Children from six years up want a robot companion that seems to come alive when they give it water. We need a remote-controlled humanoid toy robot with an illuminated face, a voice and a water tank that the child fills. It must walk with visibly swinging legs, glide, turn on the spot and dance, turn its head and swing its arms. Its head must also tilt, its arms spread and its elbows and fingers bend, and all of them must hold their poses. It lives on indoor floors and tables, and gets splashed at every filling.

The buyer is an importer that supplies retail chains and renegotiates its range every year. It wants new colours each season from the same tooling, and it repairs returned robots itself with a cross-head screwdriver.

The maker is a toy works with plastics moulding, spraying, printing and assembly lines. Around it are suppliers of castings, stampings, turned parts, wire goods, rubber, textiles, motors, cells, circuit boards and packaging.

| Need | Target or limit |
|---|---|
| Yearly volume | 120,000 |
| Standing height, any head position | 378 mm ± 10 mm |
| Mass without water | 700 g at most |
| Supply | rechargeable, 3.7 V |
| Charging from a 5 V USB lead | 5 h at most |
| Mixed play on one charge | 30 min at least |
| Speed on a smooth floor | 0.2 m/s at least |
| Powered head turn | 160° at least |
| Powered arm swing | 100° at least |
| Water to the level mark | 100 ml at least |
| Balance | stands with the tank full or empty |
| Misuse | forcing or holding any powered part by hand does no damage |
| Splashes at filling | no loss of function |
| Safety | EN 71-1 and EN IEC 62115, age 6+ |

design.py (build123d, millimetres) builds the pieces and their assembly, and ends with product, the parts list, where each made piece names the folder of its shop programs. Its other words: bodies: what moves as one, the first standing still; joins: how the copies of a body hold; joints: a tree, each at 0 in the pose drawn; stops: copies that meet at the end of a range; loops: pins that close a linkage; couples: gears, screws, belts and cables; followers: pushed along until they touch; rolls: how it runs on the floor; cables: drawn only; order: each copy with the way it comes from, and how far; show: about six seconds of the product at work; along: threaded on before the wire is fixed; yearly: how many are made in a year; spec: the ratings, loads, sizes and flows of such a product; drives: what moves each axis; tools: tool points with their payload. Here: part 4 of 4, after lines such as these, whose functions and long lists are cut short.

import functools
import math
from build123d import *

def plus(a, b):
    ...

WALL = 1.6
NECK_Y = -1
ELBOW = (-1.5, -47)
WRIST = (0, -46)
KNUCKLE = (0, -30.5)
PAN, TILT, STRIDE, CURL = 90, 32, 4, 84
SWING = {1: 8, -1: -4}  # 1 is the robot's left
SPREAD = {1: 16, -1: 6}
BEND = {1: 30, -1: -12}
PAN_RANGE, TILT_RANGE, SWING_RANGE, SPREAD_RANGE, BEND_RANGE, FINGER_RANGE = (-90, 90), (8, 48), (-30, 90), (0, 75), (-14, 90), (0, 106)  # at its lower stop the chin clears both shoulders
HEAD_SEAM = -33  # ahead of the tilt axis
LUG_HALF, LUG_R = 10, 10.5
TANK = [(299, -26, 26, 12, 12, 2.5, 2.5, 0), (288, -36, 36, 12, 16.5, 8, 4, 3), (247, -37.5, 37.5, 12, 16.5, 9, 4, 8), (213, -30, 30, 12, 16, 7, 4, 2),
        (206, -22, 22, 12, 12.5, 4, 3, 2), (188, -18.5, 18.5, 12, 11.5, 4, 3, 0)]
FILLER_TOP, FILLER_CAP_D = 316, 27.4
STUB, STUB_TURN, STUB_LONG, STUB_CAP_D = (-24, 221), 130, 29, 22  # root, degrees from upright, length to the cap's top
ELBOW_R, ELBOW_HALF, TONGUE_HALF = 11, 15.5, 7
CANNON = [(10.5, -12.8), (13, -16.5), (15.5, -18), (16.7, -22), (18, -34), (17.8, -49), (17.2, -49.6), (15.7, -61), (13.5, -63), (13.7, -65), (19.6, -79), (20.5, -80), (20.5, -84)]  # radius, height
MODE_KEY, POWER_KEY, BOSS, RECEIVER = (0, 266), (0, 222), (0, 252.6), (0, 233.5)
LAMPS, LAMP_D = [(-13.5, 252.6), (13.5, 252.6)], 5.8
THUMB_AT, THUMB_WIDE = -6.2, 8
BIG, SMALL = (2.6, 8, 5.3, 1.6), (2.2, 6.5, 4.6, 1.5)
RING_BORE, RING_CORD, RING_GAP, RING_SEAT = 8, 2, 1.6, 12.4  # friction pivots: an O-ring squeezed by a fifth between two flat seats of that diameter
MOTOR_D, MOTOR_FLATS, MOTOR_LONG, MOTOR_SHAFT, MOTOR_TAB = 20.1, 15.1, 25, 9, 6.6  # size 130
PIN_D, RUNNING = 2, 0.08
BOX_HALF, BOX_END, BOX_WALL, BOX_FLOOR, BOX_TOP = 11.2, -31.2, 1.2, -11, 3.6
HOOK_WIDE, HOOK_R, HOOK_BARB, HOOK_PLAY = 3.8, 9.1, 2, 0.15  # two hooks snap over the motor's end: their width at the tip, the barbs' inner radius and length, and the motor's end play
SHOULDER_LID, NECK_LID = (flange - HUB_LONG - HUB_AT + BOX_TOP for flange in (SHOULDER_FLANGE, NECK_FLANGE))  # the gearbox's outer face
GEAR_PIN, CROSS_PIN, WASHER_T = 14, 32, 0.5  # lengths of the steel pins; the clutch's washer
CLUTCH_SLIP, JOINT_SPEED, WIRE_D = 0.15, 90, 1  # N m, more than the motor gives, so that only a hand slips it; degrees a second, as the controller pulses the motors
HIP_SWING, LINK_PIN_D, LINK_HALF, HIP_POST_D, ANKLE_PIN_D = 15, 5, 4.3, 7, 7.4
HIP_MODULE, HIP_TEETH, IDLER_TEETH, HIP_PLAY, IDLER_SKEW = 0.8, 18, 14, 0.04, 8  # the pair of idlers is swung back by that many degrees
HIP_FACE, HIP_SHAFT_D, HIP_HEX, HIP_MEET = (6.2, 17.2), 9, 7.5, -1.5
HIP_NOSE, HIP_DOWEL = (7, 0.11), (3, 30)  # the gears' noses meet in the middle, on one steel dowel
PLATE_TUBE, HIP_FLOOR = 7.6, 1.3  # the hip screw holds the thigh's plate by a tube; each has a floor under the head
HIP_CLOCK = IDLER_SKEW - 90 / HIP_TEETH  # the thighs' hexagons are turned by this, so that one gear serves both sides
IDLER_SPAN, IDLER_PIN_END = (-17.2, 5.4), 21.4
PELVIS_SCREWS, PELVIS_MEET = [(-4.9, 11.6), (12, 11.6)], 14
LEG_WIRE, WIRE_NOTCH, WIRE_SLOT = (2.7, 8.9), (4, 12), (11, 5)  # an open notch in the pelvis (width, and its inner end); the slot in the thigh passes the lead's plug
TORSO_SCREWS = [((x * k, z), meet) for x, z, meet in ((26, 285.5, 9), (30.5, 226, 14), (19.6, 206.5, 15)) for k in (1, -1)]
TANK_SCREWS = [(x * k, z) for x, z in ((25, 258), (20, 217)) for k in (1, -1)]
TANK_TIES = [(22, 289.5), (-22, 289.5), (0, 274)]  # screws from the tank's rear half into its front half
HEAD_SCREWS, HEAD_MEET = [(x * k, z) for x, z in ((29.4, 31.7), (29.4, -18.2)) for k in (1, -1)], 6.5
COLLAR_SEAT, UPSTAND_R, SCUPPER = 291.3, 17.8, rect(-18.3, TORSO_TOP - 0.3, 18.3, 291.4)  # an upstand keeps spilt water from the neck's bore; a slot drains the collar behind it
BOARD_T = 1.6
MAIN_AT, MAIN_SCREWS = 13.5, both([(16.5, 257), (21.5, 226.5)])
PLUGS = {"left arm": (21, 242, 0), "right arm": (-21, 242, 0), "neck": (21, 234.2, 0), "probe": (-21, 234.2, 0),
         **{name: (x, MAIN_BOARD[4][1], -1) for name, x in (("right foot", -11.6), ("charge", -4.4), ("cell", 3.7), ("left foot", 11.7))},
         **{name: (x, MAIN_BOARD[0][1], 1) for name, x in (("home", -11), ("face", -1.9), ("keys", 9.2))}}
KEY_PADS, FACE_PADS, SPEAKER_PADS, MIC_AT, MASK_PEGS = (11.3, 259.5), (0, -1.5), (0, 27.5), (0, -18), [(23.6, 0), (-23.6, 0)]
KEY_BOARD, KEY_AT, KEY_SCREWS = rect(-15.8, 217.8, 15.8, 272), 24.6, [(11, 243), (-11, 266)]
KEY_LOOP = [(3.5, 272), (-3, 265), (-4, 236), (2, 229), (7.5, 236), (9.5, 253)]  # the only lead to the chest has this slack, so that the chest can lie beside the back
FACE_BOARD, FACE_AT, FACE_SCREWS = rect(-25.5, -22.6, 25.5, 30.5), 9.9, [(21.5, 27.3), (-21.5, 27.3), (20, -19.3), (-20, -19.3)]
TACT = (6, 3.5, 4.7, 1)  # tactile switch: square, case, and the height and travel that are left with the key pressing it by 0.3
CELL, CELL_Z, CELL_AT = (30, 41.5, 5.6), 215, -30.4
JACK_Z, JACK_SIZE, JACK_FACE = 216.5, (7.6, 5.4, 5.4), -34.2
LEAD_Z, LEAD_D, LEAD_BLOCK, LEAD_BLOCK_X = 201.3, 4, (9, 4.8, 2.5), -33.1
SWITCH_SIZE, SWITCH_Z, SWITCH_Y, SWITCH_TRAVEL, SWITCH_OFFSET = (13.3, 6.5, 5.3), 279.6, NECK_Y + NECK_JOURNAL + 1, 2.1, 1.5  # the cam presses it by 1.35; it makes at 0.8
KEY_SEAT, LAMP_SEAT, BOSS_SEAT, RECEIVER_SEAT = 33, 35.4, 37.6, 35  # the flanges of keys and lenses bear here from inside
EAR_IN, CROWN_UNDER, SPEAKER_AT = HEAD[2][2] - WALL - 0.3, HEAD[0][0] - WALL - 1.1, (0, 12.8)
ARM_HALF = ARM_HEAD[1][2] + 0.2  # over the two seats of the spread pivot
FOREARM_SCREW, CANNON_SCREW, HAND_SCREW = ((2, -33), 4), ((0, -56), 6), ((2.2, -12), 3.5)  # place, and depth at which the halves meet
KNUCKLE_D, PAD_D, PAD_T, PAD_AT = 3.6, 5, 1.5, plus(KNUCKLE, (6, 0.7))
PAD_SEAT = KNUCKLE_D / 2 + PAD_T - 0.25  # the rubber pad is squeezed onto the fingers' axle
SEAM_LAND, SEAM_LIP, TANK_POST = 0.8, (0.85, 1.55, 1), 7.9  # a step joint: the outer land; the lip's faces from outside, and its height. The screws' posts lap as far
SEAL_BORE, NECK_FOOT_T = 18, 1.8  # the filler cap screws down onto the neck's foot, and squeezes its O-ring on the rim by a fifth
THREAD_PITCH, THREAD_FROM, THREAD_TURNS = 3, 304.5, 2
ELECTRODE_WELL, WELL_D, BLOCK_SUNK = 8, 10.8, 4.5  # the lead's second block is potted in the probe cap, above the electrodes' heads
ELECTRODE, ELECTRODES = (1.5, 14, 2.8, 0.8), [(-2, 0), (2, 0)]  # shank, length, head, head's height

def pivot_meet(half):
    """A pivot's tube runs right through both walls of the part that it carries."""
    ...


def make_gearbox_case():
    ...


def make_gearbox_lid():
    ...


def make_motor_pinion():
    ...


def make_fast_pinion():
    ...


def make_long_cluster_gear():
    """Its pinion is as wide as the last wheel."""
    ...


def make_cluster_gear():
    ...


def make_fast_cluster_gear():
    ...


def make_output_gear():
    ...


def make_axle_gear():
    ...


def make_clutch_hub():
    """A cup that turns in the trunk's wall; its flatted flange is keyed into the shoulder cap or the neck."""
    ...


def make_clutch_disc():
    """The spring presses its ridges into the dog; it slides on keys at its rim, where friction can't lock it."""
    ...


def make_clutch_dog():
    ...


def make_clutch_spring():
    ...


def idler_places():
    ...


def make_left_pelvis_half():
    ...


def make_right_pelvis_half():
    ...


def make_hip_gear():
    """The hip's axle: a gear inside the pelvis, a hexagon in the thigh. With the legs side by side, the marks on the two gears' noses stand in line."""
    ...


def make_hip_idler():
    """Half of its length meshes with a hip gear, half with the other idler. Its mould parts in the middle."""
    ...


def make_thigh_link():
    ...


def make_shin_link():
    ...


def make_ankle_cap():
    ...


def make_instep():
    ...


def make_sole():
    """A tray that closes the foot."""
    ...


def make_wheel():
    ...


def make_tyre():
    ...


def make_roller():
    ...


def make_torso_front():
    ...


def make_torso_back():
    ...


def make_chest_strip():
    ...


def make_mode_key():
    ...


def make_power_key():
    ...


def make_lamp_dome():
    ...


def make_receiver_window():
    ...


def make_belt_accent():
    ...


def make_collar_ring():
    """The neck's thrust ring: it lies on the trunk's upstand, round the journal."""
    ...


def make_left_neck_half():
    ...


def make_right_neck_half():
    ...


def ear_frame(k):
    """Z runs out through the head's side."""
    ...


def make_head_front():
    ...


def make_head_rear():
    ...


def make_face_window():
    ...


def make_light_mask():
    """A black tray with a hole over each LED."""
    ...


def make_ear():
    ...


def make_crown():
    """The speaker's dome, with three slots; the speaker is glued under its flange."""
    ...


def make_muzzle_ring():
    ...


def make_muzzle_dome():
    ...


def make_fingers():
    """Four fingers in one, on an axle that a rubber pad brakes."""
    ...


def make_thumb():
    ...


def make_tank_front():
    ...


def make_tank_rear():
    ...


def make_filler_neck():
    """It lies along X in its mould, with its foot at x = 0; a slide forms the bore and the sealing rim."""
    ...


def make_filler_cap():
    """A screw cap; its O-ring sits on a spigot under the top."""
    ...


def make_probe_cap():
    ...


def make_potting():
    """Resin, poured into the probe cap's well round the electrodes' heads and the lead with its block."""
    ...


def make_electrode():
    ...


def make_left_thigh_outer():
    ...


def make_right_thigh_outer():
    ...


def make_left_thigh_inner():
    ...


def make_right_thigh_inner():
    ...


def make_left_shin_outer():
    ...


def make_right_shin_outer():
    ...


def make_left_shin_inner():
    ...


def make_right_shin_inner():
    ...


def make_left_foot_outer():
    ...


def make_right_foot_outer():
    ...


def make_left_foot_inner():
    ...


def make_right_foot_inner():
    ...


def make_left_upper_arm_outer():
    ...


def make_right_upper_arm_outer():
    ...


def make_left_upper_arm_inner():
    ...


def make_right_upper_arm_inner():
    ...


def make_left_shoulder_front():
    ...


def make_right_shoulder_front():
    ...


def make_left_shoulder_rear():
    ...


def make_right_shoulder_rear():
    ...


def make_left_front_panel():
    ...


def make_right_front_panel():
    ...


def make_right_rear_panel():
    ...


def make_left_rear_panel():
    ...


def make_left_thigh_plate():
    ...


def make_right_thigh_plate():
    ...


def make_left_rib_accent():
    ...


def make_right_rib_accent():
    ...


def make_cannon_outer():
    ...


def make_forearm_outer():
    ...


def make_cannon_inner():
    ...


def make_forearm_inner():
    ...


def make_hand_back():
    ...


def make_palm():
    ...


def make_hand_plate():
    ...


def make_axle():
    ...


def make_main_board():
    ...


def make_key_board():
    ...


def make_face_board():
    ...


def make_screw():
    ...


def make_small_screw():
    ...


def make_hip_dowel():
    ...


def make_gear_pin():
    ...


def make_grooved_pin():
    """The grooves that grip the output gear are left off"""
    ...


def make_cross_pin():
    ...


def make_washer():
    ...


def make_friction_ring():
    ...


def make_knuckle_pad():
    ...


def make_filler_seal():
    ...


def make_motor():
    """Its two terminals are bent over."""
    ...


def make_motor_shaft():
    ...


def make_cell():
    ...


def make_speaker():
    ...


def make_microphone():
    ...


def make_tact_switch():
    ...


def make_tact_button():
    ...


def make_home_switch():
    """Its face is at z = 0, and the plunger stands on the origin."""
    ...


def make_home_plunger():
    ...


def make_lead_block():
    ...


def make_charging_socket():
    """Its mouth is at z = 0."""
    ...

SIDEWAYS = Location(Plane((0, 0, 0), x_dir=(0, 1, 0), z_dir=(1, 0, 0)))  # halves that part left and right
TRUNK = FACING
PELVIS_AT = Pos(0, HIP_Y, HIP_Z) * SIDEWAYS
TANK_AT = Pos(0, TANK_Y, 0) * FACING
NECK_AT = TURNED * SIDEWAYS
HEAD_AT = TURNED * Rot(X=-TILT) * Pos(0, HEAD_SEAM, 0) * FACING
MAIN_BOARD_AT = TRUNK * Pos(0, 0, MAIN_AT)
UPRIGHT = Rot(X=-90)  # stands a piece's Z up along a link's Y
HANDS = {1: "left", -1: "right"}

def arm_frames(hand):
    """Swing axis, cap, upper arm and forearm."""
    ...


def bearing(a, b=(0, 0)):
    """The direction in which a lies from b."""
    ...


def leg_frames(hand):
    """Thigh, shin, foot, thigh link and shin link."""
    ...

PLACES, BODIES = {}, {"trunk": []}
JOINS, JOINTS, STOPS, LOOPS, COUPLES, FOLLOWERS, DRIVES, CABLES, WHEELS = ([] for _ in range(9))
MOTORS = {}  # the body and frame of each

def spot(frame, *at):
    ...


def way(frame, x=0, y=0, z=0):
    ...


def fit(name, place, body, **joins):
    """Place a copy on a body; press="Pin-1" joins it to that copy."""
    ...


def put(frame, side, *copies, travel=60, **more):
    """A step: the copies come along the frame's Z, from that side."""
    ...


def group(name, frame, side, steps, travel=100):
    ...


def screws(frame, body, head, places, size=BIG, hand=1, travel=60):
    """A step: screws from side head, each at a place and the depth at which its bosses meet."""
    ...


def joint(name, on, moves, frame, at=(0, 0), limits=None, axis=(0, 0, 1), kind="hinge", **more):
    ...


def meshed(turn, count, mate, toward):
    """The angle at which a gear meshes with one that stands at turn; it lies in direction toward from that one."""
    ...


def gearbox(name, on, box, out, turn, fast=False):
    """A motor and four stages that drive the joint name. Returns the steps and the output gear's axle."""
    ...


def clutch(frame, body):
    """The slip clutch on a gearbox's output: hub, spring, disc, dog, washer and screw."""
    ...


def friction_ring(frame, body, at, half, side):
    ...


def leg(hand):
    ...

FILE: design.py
def legs():
    """The pelvis with the gears that swing the hips against each other, and both legs."""
    left, idlers = fit("Left pelvis half", PELVIS_AT, "trunk"), idler_places()
    gears = {k: fit("Hip gear", PELVIS_AT * Rot(Z=k * STRIDE + HIP_CLOCK) * Rot(X=90 - 90 * k), HANDS[k] + " thigh") for k in HANDS}
    pins, between = [fit("Cross pin", PELVIS_AT * Pos(*at, k * (IDLER_PIN_END - CROSS_PIN / 2) - CROSS_PIN / 2), "trunk") for k, at in idlers.items()], {}
    dowel = fit("Hip dowel", PELVIS_AT * Pos(0, 0, -HIP_DOWEL[1] / 2), "trunk")
    for k, at in idlers.items():
        turn = meshed(k * STRIDE + HIP_CLOCK, HIP_TEETH, IDLER_TEETH, bearing(at))
        between[k] = fit("Hip idler", PELVIS_AT * Pos(*at, min(-k * z for z in IDLER_SPAN)) * Rot(Z=turn), HANDS[k] + " idler")
        joint(HANDS[k] + " idler", "trunk", HANDS[k] + " idler", PELVIS_AT, at)
    COUPLES.extend([{"follows": "right idler", "drive": "right hip", "ratio": -HIP_TEETH / IDLER_TEETH, "between": [between[-1], gears[-1]]},
                    {"follows": "left idler", "drive": "right idler", "ratio": -1, "between": [between[1], between[-1]]},
                    {"follows": "left hip", "drive": "left idler", "ratio": -IDLER_TEETH / HIP_TEETH, "between": [gears[1], between[1]]}])
    steps = [{"put": [left]}, put(PELVIS_AT, -1, gears[1], *pins), *(put(PELVIS_AT, -1, copy) for copy in (dowel, between[1], between[-1], gears[-1], fit("Right pelvis half", PELVIS_AT, "trunk"))),
             screws(PELVIS_AT, "trunk", -1, [(at, PELVIS_MEET) for at in PELVIS_SCREWS], SMALL)]
    for hand, side in HANDS.items():
        steps += [*group(side + " leg", PELVIS_AT, hand, leg(hand)), screws(leg_frames(hand)[0], side + " thigh", 1, [((0, 0), HIP_MEET + 2 * HIP_FLOOR - BIG[3])], hand=hand)]
    STOPS.extend({"joint": "right hip", "at": STRIDE + k * HIP_SWING, "between": ["Right thigh inner-1", "Right pelvis half-1"]} for k in (1, -1))
    return steps


def cannon(fore, body):
    outer, muzzle = fit("Cannon outer", fore, body), fore * Pos(0, CANNON[-1][1]) * Rot(X=90)
    ring = fit("Muzzle ring", muzzle, body, glue=outer)
    return [{"put": [outer]}, put(fore, -1, fit("Cannon inner", fore, body)), screws(fore, body, -1, [CANNON_SCREW], SMALL),
            *group("muzzle", muzzle, 1, [{"put": [ring]}, put(muzzle, -1, fit("Muzzle dome", muzzle, body, glue=ring))])]


def forearm_and_hand(fore, body):
    wrist = fore * Pos(*WRIST)
    back, palm = fit("Hand back", wrist, body), fit("Palm", wrist, body)
    fingers = fit("Fingers", wrist * Pos(*KNUCKLE) * Rot(X=-CURL) * Rot(Y=180), "fingers")
    thumb = fit("Thumb", wrist * Location(Plane((THUMB_AT + THUMB_WIDE / 2, 0, 0), x_dir=(0, 0, -1), z_dir=(1, 0, 0))), body, glue=palm)
    pad = fit("Knuckle pad", wrist * Pos(*PAD_AT, -PAD_SEAT) * Rot(X=180), body, glue=back)
    joint("fingers", body, "fingers", wrist, KNUCKLE, [a - CURL for a in FINGER_RANGE], (-1, 0, 0), holds_by=[pad, fingers])
    straighten = {"at": spot(wrist, *KNUCKLE), "axis": way(wrist, 1), "angle": CURL - 5}
    return [{"put": [palm]}, put(wrist, 1, thumb), put(wrist, -1, fingers, turn=straighten), *group("hand back", wrist, -1, [{"put": [back]}, put(wrist, 1, pad)]),
            screws(wrist, body, -1, [HAND_SCREW], SMALL, -1), put(wrist, -1, fit("Hand plate", wrist, body, glue=back)),
            put(fore, -1, fit("Forearm outer", fore, body)), put(fore, 1, fit("Forearm inner", fore, body)), screws(fore, body, -1, [FOREARM_SCREW], SMALL, -1)]


def arm(hand):
    side, (axis, cap_at, upper, fore) = HANDS[hand], arm_frames(hand)
    shoulder, upper_arm, forearm, named = side + " shoulder", side + " upper arm", side + " forearm", side.title() + " "
    box = axis * Location(Plane((hand * (SHOULDER_LID - BOX_TOP), 0, 0), x_dir=(0, hand, 0), z_dir=(hand, 0, 0)))
    joint(shoulder, "trunk", shoulder, box, limits=sorted(hand * (SWING[hand] - a) for a in SWING_RANGE))
    steps = gearbox(shoulder, "trunk", box, shoulder, -hand * SWING[hand])[0] + clutch(box * Rot(Z=-hand * SWING[hand]), shoulder)
    lower = cannon(fore, forearm) if hand > 0 else forearm_and_hand(fore, forearm)
    elbow_ring, spread_ring = friction_ring(upper, upper_arm, ELBOW, TONGUE_HALF, -hand), friction_ring(cap_at, shoulder, (0, 0), ARM_HALF, -1)
    outer, inner = (fit(named + "upper arm " + which, upper, upper_arm) for which in ("outer", "inner"))
    front, rear = (fit(named + "shoulder " + which, cap_at, shoulder) for which in ("front", "rear"))
    STOPS.extend({"joint": shoulder, "at": hand * (SWING[hand] - a), "between": [front, wall]} for a, wall in zip(SWING_RANGE, ("Torso front-1", "Torso back-1")))
    joint(side + " spread", shoulder, upper_arm, cap_at, limits=[a - SPREAD[hand] for a in SPREAD_RANGE], axis=(0, 0, hand), holds_by=[spread_ring, outer])
    joint(side + " elbow", upper_arm, forearm, upper, ELBOW, [a - BEND[hand] for a in BEND_RANGE], (0, 0, -1), holds_by=[elbow_ring, "Cannon inner-1" if hand > 0 else "Forearm inner-1"])
    limb_steps = [{"put": [inner]}, put(upper, hand, elbow_ring), *group(forearm, upper, hand, lower), put(upper, hand, outer), screws(upper, upper_arm, -1, [(ELBOW, pivot_meet(TONGUE_HALF))], hand=hand)]
    return [*steps, put(cap_at, -1, rear), put(cap_at, 1, spread_ring), *group(side + " limb", cap_at, 1, limb_steps, 150), put(cap_at, 1, front), screws(cap_at, shoulder, -1, [((0, 0), pivot_meet(ARM_HALF))]),
            put(cap_at, 1, fit(named + "front panel", cap_at, shoulder, glue=front)), put(cap_at, -1, fit(named + "rear panel", cap_at * Rot(Y=180), shoulder, glue=rear))]


CROWN_AT = HEAD_AT * Pos(0, CROWN_UNDER) * UPRIGHT


def head():
    face = HEAD_AT * Pos(0, 0, FACE_AT)
    display, crown, front = fit("Face board", face, "head"), fit("Crown", CROWN_AT, "head"), fit("Head front", HEAD_AT, "head")
    lights = [{"put": [display]}, put(face, 1, fit("Light mask", face * Pos(0, 0, BOARD_T), "head", glue=display), fit("Microphone", face * Pos(*MIC_AT, BOARD_T), "head", solder=display))]
    voice = [{"put": [crown]}, put(CROWN_AT, -1, fit("Speaker", CROWN_AT * Pos(*SPEAKER_AT, -1.3), "head", glue=crown))]
    visor = [{"put": [front]}, put(face, -1, fit("Face window", HEAD_AT, "head")), *group("display", face, -1, lights), screws(face, "head", -1, [(at, SMALL[3]) for at in FACE_SCREWS], SMALL)]
    return [{"put": [fit("Head rear", HEAD_AT, "head")]}, *group("voice", face, 1, voice), put(face, 1, *(fit("Ear", HEAD_AT * ear_frame(k) * Pos(0, 0, EAR_IN), "head") for k in (1, -1))),
            *group("visor", face, 1, visor), screws(HEAD_AT, "head", -1, [(at, HEAD_MEET) for at in HEAD_SCREWS])]


def neck():
    box = Pos(0, NECK_Y, NECK_LID - BOX_TOP) * Rot(Z=180)
    joint("head turn", "trunk", "neck", box, limits=[a - PAN for a in PAN_RANGE])
    steps = gearbox("head turn", "trunk", box, "neck", PAN)[0] + clutch(box * Rot(Z=PAN), "neck")
    collar, ring = fit("Collar ring", Pos(0, NECK_Y, COLLAR_SEAT + 0.05), "trunk"), friction_ring(NECK_AT, "neck", (0, 0), LUG_HALF, -1)
    joint("head tilt", "neck", "head", NECK_AT, limits=[a - TILT for a in TILT_RANGE], axis=(0, 0, -1), holds_by=[ring, "Head rear-1"])
    STOPS.extend({"joint": "head tilt", "at": a - TILT, "between": ["Head rear-1", "Left neck half-1"]} for a in TILT_RANGE)
    lowered = {collar: [0, 0, NECK_LID - COLLAR_SEAT]}
    return [*steps, put(box, 1, collar), put(NECK_AT, -1, fit("Right neck half", NECK_AT, "neck"), aside=lowered), put(NECK_AT, 1, ring), *group("head", NECK_AT, 1, head()),
            put(NECK_AT, 1, fit("Left neck half", NECK_AT, "neck"), aside=lowered), screws(NECK_AT, "neck", -1, [((0, 0), pivot_meet(LUG_HALF))])]


def chest():
    front = fit("Torso front", TRUNK, "trunk")
    chest_strip, key_board = fit("Chest strip", TRUNK, "trunk", glue=front), fit("Key board", TRUNK * Pos(0, 0, KEY_AT), "trunk")
    lenses = [fit(name, TRUNK * Pos(*at, h), "trunk", glue=chest_strip) for name, at, h in (("Lamp dome", BOSS, BOSS_SEAT), ("Receiver window", RECEIVER, RECEIVER_SEAT))]
    keys, switches = [], [{"put": [key_board]}]
    for name, at in (("mode key", MODE_KEY), ("power key", POWER_KEY)):
        place = TRUNK * Pos(*at, KEY_AT + BOARD_T)
        keys.append(fit(name.capitalize(), TRUNK, name))
        case, button = fit("Tact switch", place, "trunk", solder=key_board), fit("Tact button", place, name + " button")
        switches.append(put(TRUNK, 1, case, button))
        for body in (name, name + " button"):
            joint(body, "trunk", body, place, limits=(0, TACT[3]), axis=(0, 0, -1), kind="slide")
        FOLLOWERS.append({"joint": name + " button", "between": [button, keys[-1]], "toward": -1})
    trim = [fit(name, TRUNK, "trunk", glue=front) for name in ("Left rib accent", "Right rib accent", "Belt accent")]
    return [{"put": [front]}, put(TRUNK, 1, *trim), put(TRUNK, -1, *(fit("Lamp dome", TRUNK * Pos(*at, LAMP_SEAT), "trunk", glue=front) for at in LAMPS)),
            *group("strip", TRUNK, 1, [{"put": [chest_strip]}, put(TRUNK, -1, *lenses, *keys)]), *group("keys", TRUNK, -1, switches), screws(TRUNK, "trunk", -1, [(at, KEY_AT + SMALL[3]) for at in KEY_SCREWS], SMALL)]


FILLER_AT = TANK_AT * Pos(0, FILLER_TOP) * UPRIGHT
PROBE_AT = TANK_AT * Pos(*STUB) * Rot(Z=STUB_TURN) * Pos(0, STUB_LONG) * UPRIGHT


def tank():
    front = fit("Tank front", TANK_AT, "trunk")
    probe_cap = fit("Probe cap", PROBE_AT, "trunk", glue=front)
    probe = [{"put": [probe_cap]}, put(PROBE_AT, 1, *(fit("Electrode", PROBE_AT * Pos(*at, -ELECTRODE_WELL), "trunk", glue=probe_cap) for at in ELECTRODES)),
             put(PROBE_AT, 1, fit("Lead block", PROBE_AT * Pos(0, 0, -BLOCK_SUNK), "trunk")), {"put": [fit("Potting", PROBE_AT, "trunk", glue=probe_cap)], "in_place": "poured"}]
    filler_neck = fit("Filler neck", FILLER_AT * Pos(0, 0, TANK[0][0] - FILLER_TOP) * SIDEWAYS.inverse(), "trunk", glue=front)
    filler_cap, filler_seal = fit("Filler cap", FILLER_AT, "filler cap"), fit("Filler seal", FILLER_AT * Pos(0, 0, -WALL - RING_GAP / 2), "filler cap")
    joint("filler cap", "trunk", "filler cap", FILLER_AT, limits=(0, 1620), kind="screw", pitch=THREAD_PITCH, comes_out=True, holds_by=[filler_seal, filler_neck])
    return [{"put": [front]}, put(TANK_AT, -1, fit("Tank rear", TANK_AT, "trunk", glue=front)), screws(TANK_AT, "trunk", -1, [(at, -SEAM_LIP[2]) for at in TANK_TIES]), put(FILLER_AT, 1, filler_neck),
            *group("probe", PROBE_AT, 1, probe), {"group": "cap", "steps": [{"put": [filler_cap]}, put(FILLER_AT, -1, filler_seal)]}, put(FILLER_AT, 1, "@cap", travel=20, lead=THREAD_PITCH, at=spot(FILLER_AT))]


SWITCH_AT = TRUNK * Pos(0, SWITCH_Z + SWITCH_SIZE[2] / 2, -SWITCH_Y)
SOCKET_AT = TRUNK * Pos(JACK_FACE, JACK_Z) * Rot(Y=-90)
BLOCK_AT = TRUNK * Pos(LEAD_BLOCK_X, LEAD_Z) * Rot(Y=90)
CELL_BACK = TRUNK * Pos(0, CELL_Z, CELL_AT)

def robot():
    back = fit("Torso back", TRUNK, "trunk")
    switch, plunger = fit("Home switch", SWITCH_AT, "trunk", glue=back), fit("Home plunger", SWITCH_AT, "home plunger")
    joint("home switch", "trunk", "home plunger", SWITCH_AT, limits=(0, SWITCH_TRAVEL), axis=(0, 0, -1), kind="slide")
    FOLLOWERS.append({"joint": "home switch", "between": [plunger, "Left neck half-1", "Right neck half-1"], "toward": -1})
    steps = [{"put": [back]}, put(TRUNK, 1, fit("Cell", CELL_BACK, "trunk", glue=back), fit("Charging socket", SOCKET_AT, "trunk"), fit("Lead block", BLOCK_AT, "trunk")), put(TRUNK, 1, switch, plunger)]
    for name, built in (("legs", legs()), ("neck", neck()), ("left arm", arm(1)), ("right arm", arm(-1))):
        steps += group(name, TRUNK, 1, built, 160)
    steps += [put(TRUNK, 1, fit("Main board", MAIN_BOARD_AT, "trunk")), screws(TRUNK, "trunk", 1, [(at, MAIN_AT + BOARD_T - SMALL[3]) for at in MAIN_SCREWS], SMALL), *group("chest", TRUNK, 1, chest(), 160)]
    steps += [screws(TRUNK, "trunk", -1, TORSO_SCREWS, travel=100), *group("tank", TRUNK, -1, tank())]
    return steps + [screws(TANK_AT, "trunk", -1, [(at, TANK[0][3]) for at in TANK_SCREWS])]


ORDER = robot()


# ======== Wiring; only the tank's lead shows ========
def cable(d, colour, *legs):
    """A cable through legs of (body, frame, point, point, ...)."""
    places = [(body, Vector(spot(frame, *p))) for body, frame, *points in legs for p in points]
    heading = lambda k: sum(((places[i + 1][1] - places[i][1]).normalized() for i in (k - 1, k) if 0 <= i < len(places) - 1), Vector()).normalized()
    CABLES.append({"d": d, "finish": colour + " plastic", "through": [[body, list(p), [round(c, 3) for c in heading(k)]] for k, (body, p) in enumerate(places)]})


def plug(name, pole=0):
    """The leg of a cable that leaves a plug on the main board, square to the plug's back."""
    x, y, out = PLUGS[name]
    high = BOARD_T + (1.5 if out > 0 or name == "charge" else 2.6)
    return "trunk", MAIN_BOARD_AT, *([(x + pole, y - 2 * out, high), (x + pole, y + 2 * out, high)] if out else [(x, y + pole, BOARD_T), (x, y + pole, BOARD_T + 8)])


def wiring():
    world = Location()
    for k, colour in ((1, "red"), (-1, "black")):
        gap, tab = k * WIRE_D / 2, k * MOTOR_TAB
        terminal = lambda name, *lead: (*MOTORS[name], *lead, (tab, 0, -1.2))
        for hand, side in HANDS.items():
            thigh, shin, foot = leg_frames(hand)[:3]
            beside = -k * hand * ((HOOK_WIDE + WIRE_D) / 2 + 0.3)  # a lead passes on each side of the motor's upper hook
            cable(WIRE_D, colour, plug(side + " foot", k), ("trunk", world, (hand * 12 + gap, -13, 204.5), (hand * 13 + gap, -2, 204)), ("trunk", PELVIS_AT, (LEG_WIRE[0] + gap, 17, hand * 14.5), (LEG_WIRE[0] + gap, LEG_WIRE[1] + 0.5, hand * 21)),
                  (side + " thigh", thigh, (LEG_WIRE[0] + gap, LEG_WIRE[1], -hand * 11), (-8, 5, gap - hand * 4), (-15, -14, gap), (-20, -38, gap), (-13, -60, gap), (-13.6, -68, gap)),
                  (side + " shin", shin, (-15, -10, gap), (-16, -28, gap), (-2, -42, gap), (5, -55, gap)), (side + " foot", foot, (-8, 8, gap), (-18, -4, gap), (-34, -8, gap - hand * 7)),
                  terminal(side + " wheels", (-hand * 14, beside, 9), (-hand * 11.5, beside, -0.4), (-hand * 8.5, beside, -1.8), *[(hand * 3, beside, -2.2)] * (k == hand)))
            cable(WIRE_D, colour, plug(side + " arm", k), ("trunk", world, (hand * 24.5, -26.3, 241 + k), (hand * 27.8, -21.5, 238 + k), (hand * 26.8, -13.2, 232.6 + gap), (hand * 17, -11.8, 230.6 + gap)),
                  terminal(side + " shoulder", (-hand * 10.5, -5 + gap, -1.5)))
        cable(WIRE_D, colour, plug("neck", k), ("trunk", world, (24, -26, 232.3 + k), (26.3, -21, 227 + k), (26.5, -13, 221 + gap), (18, -4, 220 + gap), (10, 10, 224 + gap), (4 - tab, 18, 231)), terminal("head turn"))
        cable(1.3, colour, plug("cell", 1.25 * k), ("trunk", world, (3.7 + k, -12.5, 204), (4 + k, -5, 208), (4 + k, 4, 217)), ("trunk", CELL_BACK, (4 + k, 12, CELL[2] + 8), (4 + k, 17, CELL[2])))
        cable(WIRE_D, colour, plug("charge", 0.6 * k), ("trunk", world, (-4.4 + gap, -12.5, 205.3), (-6 + gap, -7.5, 209), (-11, -2 + k, 214)), ("trunk", SOCKET_AT, (1.8 * k, -1.5, -JACK_SIZE[0] - 7), (1.8 * k, -1.5, -JACK_SIZE[0] - 1.5)))
        cable(WIRE_D, colour, plug("probe", 0.75 * k), ("trunk", world, (-24, -26, 232.3 + k), (-26.3, -21, 227 + k), (-26.5, -13, 220 + gap), (-25.3, -7 + gap, 212), (-26, -1 + gap, 205), (-29, gap, LEAD_Z + 0.5)))
        cable(0.8, colour, plug("home", gap), ("trunk", world, (-13.3, -12.5, 271.3 + gap), (-13.7 + gap, -3, 273), (-15.3 + gap, 3, 279), (-17, 8, 282 + gap), (-11, 19, 285.9 + gap)),
              ("trunk", SWITCH_AT, (-4.5, 3.2 + gap, -10), (SWITCH_OFFSET - 2.54 + 2.54 * k, 0, -9)))
    for k, d, colour in ((1.3, 0.8, "red"), (0, 1.7, "grey"), (-1.3, 0.8, "black")):  # each loom: supply, return, and its signal cores drawn as one
        cable(d, colour, plug("face", -2 * k), ("trunk", world, (-k, -16, 274.6), (5 - k, -12, 279)), ("neck", NECK_AT, (-13.6, -39, -k), (-13.5, -31.5, -k), (-11.5, -22, -k), (-4, -13, -k)),
              ("head", HEAD_AT, (-k, -6.5, HEAD_SEAM - 9), (-k, -6.8, HEAD_SEAM), (-k, -5, -10), *((FACE_PADS[0] - 2 * k, FACE_PADS[1], FACE_AT - h) for h in (6, 0))))
        cable(d, colour, plug("keys", k), ("trunk", TRUNK, *((x, z, 20.3 + k) for x, z in KEY_LOOP), (KEY_PADS[0], KEY_PADS[1] + 2 * k, KEY_AT - 0.9)))
    for k, colour in ((1, "red"), (-1, "black")):
        cable(0.8, colour, ("head", HEAD_AT, (*plus(SPEAKER_PADS, (1.27 * k, 0)), FACE_AT), (*plus(SPEAKER_PADS, (1.27 * k, 0)), FACE_AT - 4)), ("head", CROWN_AT, (2 * k, 1, -7), (2 * k, 3.5, -4.4)))
    cable(LEAD_D, "black", ("trunk", PROBE_AT, (0, 0, ELECTRODE[3] - ELECTRODE_WELL), (0, 0, 5)), ("trunk", world, (-57, 33, 197), (-53, 13, 199), (-42, 1, LEAD_Z), (-34, 0, LEAD_Z), (-29, 0, LEAD_Z)))


wiring()


if __name__ == "__main__":
    assembly = Compound(children=[
        *[place * piece for piece in [make_torso_front()] for place in PLACES["Torso front"]],  # Torso front
        *[place * piece for piece in [make_torso_back()] for place in PLACES["Torso back"]],  # Torso back
        *[place * piece for piece in [make_chest_strip()] for place in PLACES["Chest strip"]],  # Chest strip
        *[place * piece for piece in [make_mode_key()] for place in PLACES["Mode key"]],  # Mode key
        *[place * piece for piece in [make_power_key()] for place in PLACES["Power key"]],  # Power key
        *[place * piece for piece in [make_lamp_dome()] for place in PLACES["Lamp dome"]],  # Lamp dome
        *[place * piece for piece in [make_receiver_window()] for place in PLACES["Receiver window"]],  # Receiver window
        *[place * piece for piece in [make_left_rib_accent()] for place in PLACES["Left rib accent"]],  # Left rib accent
        *[place * piece for piece in [make_right_rib_accent()] for place in PLACES["Right rib accent"]],  # Right rib accent
        *[place * piece for piece in [make_belt_accent()] for place in PLACES["Belt accent"]],  # Belt accent
        *[place * piece for piece in [make_collar_ring()] for place in PLACES["Collar ring"]],  # Collar ring
        *[place * piece for piece in [make_left_pelvis_half()] for place in PLACES["Left pelvis half"]],  # Left pelvis half
        *[place * piece for piece in [make_right_pelvis_half()] for place in PLACES["Right pelvis half"]],  # Right pelvis half
        *[place * piece for piece in [make_hip_gear()] for place in PLACES["Hip gear"]],  # Hip gear
        *[place * piece for piece in [make_hip_idler()] for place in PLACES["Hip idler"]],  # Hip idler
        *[place * piece for piece in [make_left_thigh_outer()] for place in PLACES["Left thigh outer"]],  # Left thigh outer
        *[place * piece for piece in [make_left_thigh_inner()] for place in PLACES["Left thigh inner"]],  # Left thigh inner
        *[place * piece for piece in [make_left_shin_outer()] for place in PLACES["Left shin outer"]],  # Left shin outer
        *[place * piece for piece in [make_left_shin_inner()] for place in PLACES["Left shin inner"]],  # Left shin inner
        *[place * piece for piece in [make_left_foot_outer()] for place in PLACES["Left foot outer"]],  # Left foot outer
        *[place * piece for piece in [make_left_foot_inner()] for place in PLACES["Left foot inner"]],  # Left foot inner
        *[place * piece for piece in [make_right_thigh_outer()] for place in PLACES["Right thigh outer"]],  # Right thigh outer
        *[place * piece for piece in [make_right_thigh_inner()] for place in PLACES["Right thigh inner"]],  # Right thigh inner
        *[place * piece for piece in [make_right_shin_outer()] for place in PLACES["Right shin outer"]],  # Right shin outer
        *[place * piece for piece in [make_right_shin_inner()] for place in PLACES["Right shin inner"]],  # Right shin inner
        *[place * piece for piece in [make_right_foot_outer()] for place in PLACES["Right foot outer"]],  # Right foot outer
        *[place * piece for piece in [make_right_foot_inner()] for place in PLACES["Right foot inner"]],  # Right foot inner
        *[place * piece for piece in [make_left_thigh_plate()] for place in PLACES["Left thigh plate"]],  # Left thigh plate
        *[place * piece for piece in [make_right_thigh_plate()] for place in PLACES["Right thigh plate"]],  # Right thigh plate
        *[place * piece for piece in [make_thigh_link()] for place in PLACES["Thigh link"]],  # Thigh link
        *[place * piece for piece in [make_shin_link()] for place in PLACES["Shin link"]],  # Shin link
        *[place * piece for piece in [make_ankle_cap()] for place in PLACES["Ankle cap"]],  # Ankle cap
        *[place * piece for piece in [make_instep()] for place in PLACES["Instep"]],  # Instep
        *[place * piece for piece in [make_sole()] for place in PLACES["Sole"]],  # Sole
        *[place * piece for piece in [make_wheel()] for place in PLACES["Wheel"]],  # Wheel
        *[place * piece for piece in [make_tyre()] for place in PLACES["Tyre"]],  # Tyre
        *[place * piece for piece in [make_roller()] for place in PLACES["Roller"]],  # Roller
        *[place * piece for piece in [make_axle()] for place in PLACES["Axle"]],  # Axle
        *[place * piece for piece in [make_left_shoulder_front()] for place in PLACES["Left shoulder front"]],  # Left shoulder front
        *[place * piece for piece in [make_left_shoulder_rear()] for place in PLACES["Left shoulder rear"]],  # Left shoulder rear
        *[place * piece for piece in [make_left_upper_arm_outer()] for place in PLACES["Left upper arm outer"]],  # Left upper arm outer
        *[place * piece for piece in [make_left_upper_arm_inner()] for place in PLACES["Left upper arm inner"]],  # Left upper arm inner
        *[place * piece for piece in [make_right_shoulder_front()] for place in PLACES["Right shoulder front"]],  # Right shoulder front
        *[place * piece for piece in [make_right_shoulder_rear()] for place in PLACES["Right shoulder rear"]],  # Right shoulder rear
        *[place * piece for piece in [make_right_upper_arm_outer()] for place in PLACES["Right upper arm outer"]],  # Right upper arm outer
        *[place * piece for piece in [make_right_upper_arm_inner()] for place in PLACES["Right upper arm inner"]],  # Right upper arm inner
        *[place * piece for piece in [make_left_front_panel()] for place in PLACES["Left front panel"]],  # Left front panel
        *[place * piece for piece in [make_left_rear_panel()] for place in PLACES["Left rear panel"]],  # Left rear panel
        *[place * piece for piece in [make_right_front_panel()] for place in PLACES["Right front panel"]],  # Right front panel
        *[place * piece for piece in [make_right_rear_panel()] for place in PLACES["Right rear panel"]],  # Right rear panel
        *[place * piece for piece in [make_cannon_outer()] for place in PLACES["Cannon outer"]],  # Cannon outer
        *[place * piece for piece in [make_cannon_inner()] for place in PLACES["Cannon inner"]],  # Cannon inner
        *[place * piece for piece in [make_muzzle_ring()] for place in PLACES["Muzzle ring"]],  # Muzzle ring
        *[place * piece for piece in [make_muzzle_dome()] for place in PLACES["Muzzle dome"]],  # Muzzle dome
        *[place * piece for piece in [make_forearm_outer()] for place in PLACES["Forearm outer"]],  # Forearm outer
        *[place * piece for piece in [make_forearm_inner()] for place in PLACES["Forearm inner"]],  # Forearm inner
        *[place * piece for piece in [make_hand_back()] for place in PLACES["Hand back"]],  # Hand back
        *[place * piece for piece in [make_palm()] for place in PLACES["Palm"]],  # Palm
        *[place * piece for piece in [make_fingers()] for place in PLACES["Fingers"]],  # Fingers
        *[place * piece for piece in [make_thumb()] for place in PLACES["Thumb"]],  # Thumb
        *[place * piece for piece in [make_hand_plate()] for place in PLACES["Hand plate"]],  # Hand plate
        *[place * piece for piece in [make_left_neck_half()] for place in PLACES["Left neck half"]],  # Left neck half
        *[place * piece for piece in [make_right_neck_half()] for place in PLACES["Right neck half"]],  # Right neck half
        *[place * piece for piece in [make_head_front()] for place in PLACES["Head front"]],  # Head front
        *[place * piece for piece in [make_head_rear()] for place in PLACES["Head rear"]],  # Head rear
        *[place * piece for piece in [make_face_window()] for place in PLACES["Face window"]],  # Face window
        *[place * piece for piece in [make_light_mask()] for place in PLACES["Light mask"]],  # Light mask
        *[place * piece for piece in [make_ear()] for place in PLACES["Ear"]],  # Ear
        *[place * piece for piece in [make_crown()] for place in PLACES["Crown"]],  # Crown
        *[place * piece for piece in [make_tank_front()] for place in PLACES["Tank front"]],  # Tank front
        *[place * piece for piece in [make_tank_rear()] for place in PLACES["Tank rear"]],  # Tank rear
        *[place * piece for piece in [make_filler_neck()] for place in PLACES["Filler neck"]],  # Filler neck
        *[place * piece for piece in [make_filler_cap()] for place in PLACES["Filler cap"]],  # Filler cap
        *[place * piece for piece in [make_probe_cap()] for place in PLACES["Probe cap"]],  # Probe cap
        *[place * piece for piece in [make_electrode()] for place in PLACES["Electrode"]],  # Electrode
        *[place * piece for piece in [make_gearbox_case()] for place in PLACES["Gearbox case"]],  # Gearbox case
        *[place * piece for piece in [make_gearbox_lid()] for place in PLACES["Gearbox lid"]],  # Gearbox lid
        *[place * piece for piece in [make_motor_pinion()] for place in PLACES["Motor pinion"]],  # Motor pinion
        *[place * piece for piece in [make_fast_pinion()] for place in PLACES["Fast pinion"]],  # Fast pinion
        *[place * piece for piece in [make_cluster_gear()] for place in PLACES["Cluster gear"]],  # Cluster gear
        *[place * piece for piece in [make_long_cluster_gear()] for place in PLACES["Long cluster gear"]],  # Long cluster gear
        *[place * piece for piece in [make_fast_cluster_gear()] for place in PLACES["Fast cluster gear"]],  # Fast cluster gear
        *[place * piece for piece in [make_output_gear()] for place in PLACES["Output gear"]],  # Output gear
        *[place * piece for piece in [make_axle_gear()] for place in PLACES["Axle gear"]],  # Axle gear
        *[place * piece for piece in [make_clutch_hub()] for place in PLACES["Clutch hub"]],  # Clutch hub
        *[place * piece for piece in [make_clutch_dog()] for place in PLACES["Clutch dog"]],  # Clutch dog
        *[place * piece for piece in [make_clutch_disc()] for place in PLACES["Clutch disc"]],  # Clutch disc
        *[place * piece for piece in [make_clutch_spring()] for place in PLACES["Clutch spring"]],  # Clutch spring
        *[place * piece for piece in [make_main_board()] for place in PLACES["Main board"]],  # Main board
        *[place * piece for piece in [make_key_board()] for place in PLACES["Key board"]],  # Key board
        *[place * piece for piece in [make_face_board()] for place in PLACES["Face board"]],  # Face board
        *[place * piece for piece in [make_screw()] for place in PLACES["Screw"]],  # Screw
        *[place * piece for piece in [make_small_screw()] for place in PLACES["Small screw"]],  # Small screw
        *[place * piece for piece in [make_gear_pin()] for place in PLACES["Gear pin"]],  # Gear pin
        *[place * piece for piece in [make_grooved_pin()] for place in PLACES["Grooved pin"]],  # Grooved pin
        *[place * piece for piece in [make_cross_pin()] for place in PLACES["Cross pin"]],  # Cross pin
        *[place * piece for piece in [make_hip_dowel()] for place in PLACES["Hip dowel"]],  # Hip dowel
        *[place * piece for piece in [make_washer()] for place in PLACES["Washer"]],  # Washer
        *[place * piece for piece in [make_friction_ring()] for place in PLACES["Friction ring"]],  # Friction ring
        *[place * piece for piece in [make_knuckle_pad()] for place in PLACES["Knuckle pad"]],  # Knuckle pad
        *[place * piece for piece in [make_filler_seal()] for place in PLACES["Filler seal"]],  # Filler seal
        *[place * piece for piece in [make_potting()] for place in PLACES["Potting"]],  # Potting
        *[place * piece for piece in [make_motor()] for place in PLACES["Motor"]],  # Motor
        *[place * piece for piece in [make_motor_shaft()] for place in PLACES["Motor shaft"]],  # Motor shaft
        *[place * piece for piece in [make_cell()] for place in PLACES["Cell"]],  # Cell
        *[place * piece for piece in [make_speaker()] for place in PLACES["Speaker"]],  # Speaker
        *[place * piece for piece in [make_microphone()] for place in PLACES["Microphone"]],  # Microphone
        *[place * piece for piece in [make_tact_switch()] for place in PLACES["Tact switch"]],  # Tact switch
        *[place * piece for piece in [make_tact_button()] for place in PLACES["Tact button"]],  # Tact button
        *[place * piece for piece in [make_home_switch()] for place in PLACES["Home switch"]],  # Home switch
        *[place * piece for piece in [make_home_plunger()] for place in PLACES["Home plunger"]],  # Home plunger
        *[place * piece for piece in [make_lead_block()] for place in PLACES["Lead block"]],  # Lead block
        *[place * piece for piece in [make_charging_socket()] for place in PLACES["Charging socket"]],  # Charging socket
    ])

MADE = [  # material, finish, pieces
    ("ABS", "#f2f2f7 plastic", ["Torso front", "Torso back", "Left pelvis half", "Right pelvis half", "Left thigh outer", "Left thigh inner", "Left shin outer", "Left shin inner",
     "Left foot outer", "Left foot inner", "Right thigh outer", "Right thigh inner", "Right shin outer", "Right shin inner", "Right foot outer", "Right foot inner", "Sole",
     "Left shoulder front", "Left shoulder rear", "Left upper arm outer", "Left upper arm inner", "Right shoulder front", "Right shoulder rear", "Right upper arm outer",
     "Right upper arm inner", "Cannon outer", "Cannon inner", "Forearm outer", "Forearm inner", "Left neck half", "Right neck half", "Head front", "Head rear"]),
    ("ABS", "black plastic", ["Mode key", "Power key", "Thigh link", "Shin link", "Light mask", "Ear", "Crown"]),
    ("ABS", "#b9babc paint", ["Chest strip", "Collar ring", "Left thigh plate", "Right thigh plate", "Ankle cap", "Instep", "Muzzle ring", "Hand back", "Palm", "Fingers",
     "Thumb"]),
    ("ABS", "#2f4a9c paint", ["Left rib accent", "Right rib accent", "Belt accent", "Left front panel", "Left rear panel", "Right front panel", "Right rear panel", "Hand plate"]),
    ("ABS", "#1f78d1 plastic", ["Tank front", "Tank rear", "Filler neck", "Probe cap"]),
    ("PP", "#3d8fe0 plastic", ["Filler cap"]),
    ("PC", "#2846b4 plastic", ["Lamp dome"]),
    ("PC", "#26282c plastic", ["Receiver window", "Muzzle dome", "Face window"]),
    ("PA6", "black plastic", ["Gearbox case", "Gearbox lid"]),
    ("PA6", "white plastic", ["Clutch disc"]),
    ("acetal (POM)", "white plastic", ["Hip gear", "Hip idler", "Wheel", "Roller", "Motor pinion", "Fast pinion", "Cluster gear", "Long cluster gear", "Fast cluster gear",
     "Output gear", "Axle gear", "Clutch hub", "Clutch dog"]),
    ("TPE", "black rubber", ["Tyre"]),
    ("cold-heading steel C10C", "zinc steel", ["Axle"]),
    ("stainless steel 304", "stainless steel", ["Electrode"]),
    ("spring steel", "steel", ["Clutch spring"]),
    ("FR4", "green", ["Main board", "Key board", "Face board"]),
]
MOTOR = {"bought": "toy motor size 130, 3.7 V, 13000 rpm, 1.9 A stalled, with knurled shaft, bent tags and suppressor capacitor", "material": "steel"}
TACT_SWITCH = {"bought": "soft tactile switch 6 x 6 x 5, surface mount, 1.6 N, 1.3 mm travel", "material": "PA6", "finish": "black plastic"}
HOME_SWITCH = {"bought": "long-stroke plunger limit switch 13.3 x 6.5 x 5.3, 2 A 12 V, solder tags", "material": "PA6", "finish": "black plastic"}
BOUGHT = {
    "Screw": {"bought": "TAPPING 2.6x8"},
    "Small screw": {"bought": "TAPPING 2.2x6.5"},
    "Gear pin": {"bought": f"ISO2338 {PIN_D}x{GEAR_PIN}"},
    "Grooved pin": {"bought": f"grooved pin {PIN_D} x {GEAR_PIN}, grooved at one end, ISO 8745", "material": "steel", "finish": "steel", "grams": 0.34},
    "Cross pin": {"bought": f"ISO2338 {PIN_D}x{CROSS_PIN}"},
    "Hip dowel": {"bought": "ISO2338 {}x{}".format(*HIP_DOWEL)},
    "Washer": {"bought": "ISO7089 M3"},
    "Friction ring": {"bought": f"ORING {RING_BORE}x{RING_CORD}"},
    "Knuckle pad": {"bought": f"FOOT {PAD_D}x{PAD_T}"},
    "Filler seal": {"bought": f"ORING {SEAL_BORE}x{RING_CORD}", "material": "silicone"},
    "Potting": {"bought": "two-part epoxy potting resin", "material": "epoxy resin", "finish": "#1f78d1 plastic", "grams": 0.6},
    "Motor": {**MOTOR, "finish": "zinc steel", "grams": 16.6},
    "Motor shaft": {**MOTOR, "finish": "steel", "grams": 0.27},
    "Cell": {"bought": "rechargeable lithium pouch cell 3.7 V, 0.6 Ah, 10 C, with protection board and thermistor", "material": "cell in aluminium foil", "finish": "#2a62c9 plastic", "grams": 14},
    "Speaker": {"bought": "mylar toy speaker 28 mm, 8 ohm, 0.5 W", "material": "steel", "finish": "zinc steel", "grams": 5.5},
    "Microphone": {"bought": "surface-mount electret microphone 6 x 2.7, 2 V", "material": "aluminium", "finish": "aluminium", "grams": 0.25},
    "Tact switch": {**TACT_SWITCH, "grams": 0.25},
    "Tact button": {**TACT_SWITCH, "grams": 0.03},
    "Home switch": {**HOME_SWITCH, "grams": 0.6},
    "Home plunger": {**HOME_SWITCH, "grams": 0.01},
    "Lead block": {"bought": "strain-relief block, moulded on the tank's two-core lead", "material": "PVC", "finish": "black plastic", "grams": 0.1},
    "Charging socket": {"bought": "DC socket 2.5 x 0.7, 5 V 1 A, solder tags", "material": "PA6", "finish": "black plastic", "grams": 0.5},
}


def stride(roll, swing):
    """A step of the walk: the wheels roll on, the hips swing to one side and both arms swing together."""
    return {"move": {"roll": roll, "right hip": STRIDE + swing, "left shoulder": SWING[1] - 2 * swing, "right shoulder": -SWING[-1] + 2 * swing}, "seconds": 0.8}


product = {
    "name": "Interactive humanoid toy robot with water tank",
    "yearly": 120000,
    # The tank, its caps and the blue lenses are translucent, and the windows smoked; their finishes give only the colour
    "pieces": {**{name: {"folder": name.lower().replace(" ", "_"), "material": material, "finish": finish} for material, finish, names in MADE for name in names}, **BOUGHT},
    "bodies": BODIES,
    "joins": JOINS,
    "joints": JOINTS,
    "stops": STOPS,
    "loops": LOOPS,
    "couples": COUPLES,
    "followers": FOLLOWERS,
    "rolls": {"along": [0, -1, 0], "wheels": WHEELS},
    "drives": DRIVES,
    "tools": [{"on": "Fingers-1", "at": spot(arm_frames(-1)[3], *plus(WRIST, KNUCKLE)), "payload_kg": 0}, {"on": "Muzzle dome-1", "at": spot(arm_frames(1)[3], 0, CANNON[-1][1] - 12), "payload_kg": 0}],
    # Rails. VBAT: the cell, 3.7 V, through a 3 A plug and a 3 A resettable fuse. +3V0: a regulator on VBAT, 0.25 A; the looms get it through a transistor that the controller shuts when it is switched off.
    # +5V: the charging socket, into a 0.15 A charger.
    # The five motors each have a bridge of a DRV8833 on VBAT and a pair of wires: past the pelvis and through thigh and shin to the feet, and straight to the shoulders and the neck.
    # The bridges limit their current, to 0.61 A in each foot and 0.43 A in the others: all five, starting or stalled, take 2.5 A, and 2.9 A with sound and lights. A stalled motor then warms by 0.7 W at most.
    # The controller reads the shunts of feet and shoulders: it rests a foot that is held, and knows when an arm has reached its stop.
    # The loom through the neck carries +3V0, the shift registers' three lines, the microphone and the speaker's pair; the one to the chest the keys, lamps and receiver.
    # The home switch and the water electrodes each pull an input of the controller low. The power key and the remote's stop key put the drivers to sleep.
    # Motors have PH plugs, the cell XH, the charging socket GH, the electrodes ZH, and switch and looms SH of three widths, so that none fits a socket that would harm it.
    "cables": CABLES,
    "order": ORDER,
    "show": [{"light": True, "seconds": 0.3}, {"move": {"head turn": -PAN}, "seconds": 0.8}, {"move": {"head tilt": TILT_RANGE[0] - TILT, "left elbow": 40, "right elbow": 60, "right spread": 12, "fingers": -40}, "seconds": 0.6},
             stride(40, 14), stride(80, -14), stride(120, 14), {"move": {"roll": 0, "right hip": STRIDE, "head turn": -PAN - 85, "left shoulder": -60, "right shoulder": 60}, "seconds": 1.3},
             {"move": {"head turn": -PAN, "left shoulder": 0, "right shoulder": 0}, "seconds": 0.8}],
    "spec": {"grams": 700, "size": [None, None, 378], "volts": 3.7},
}
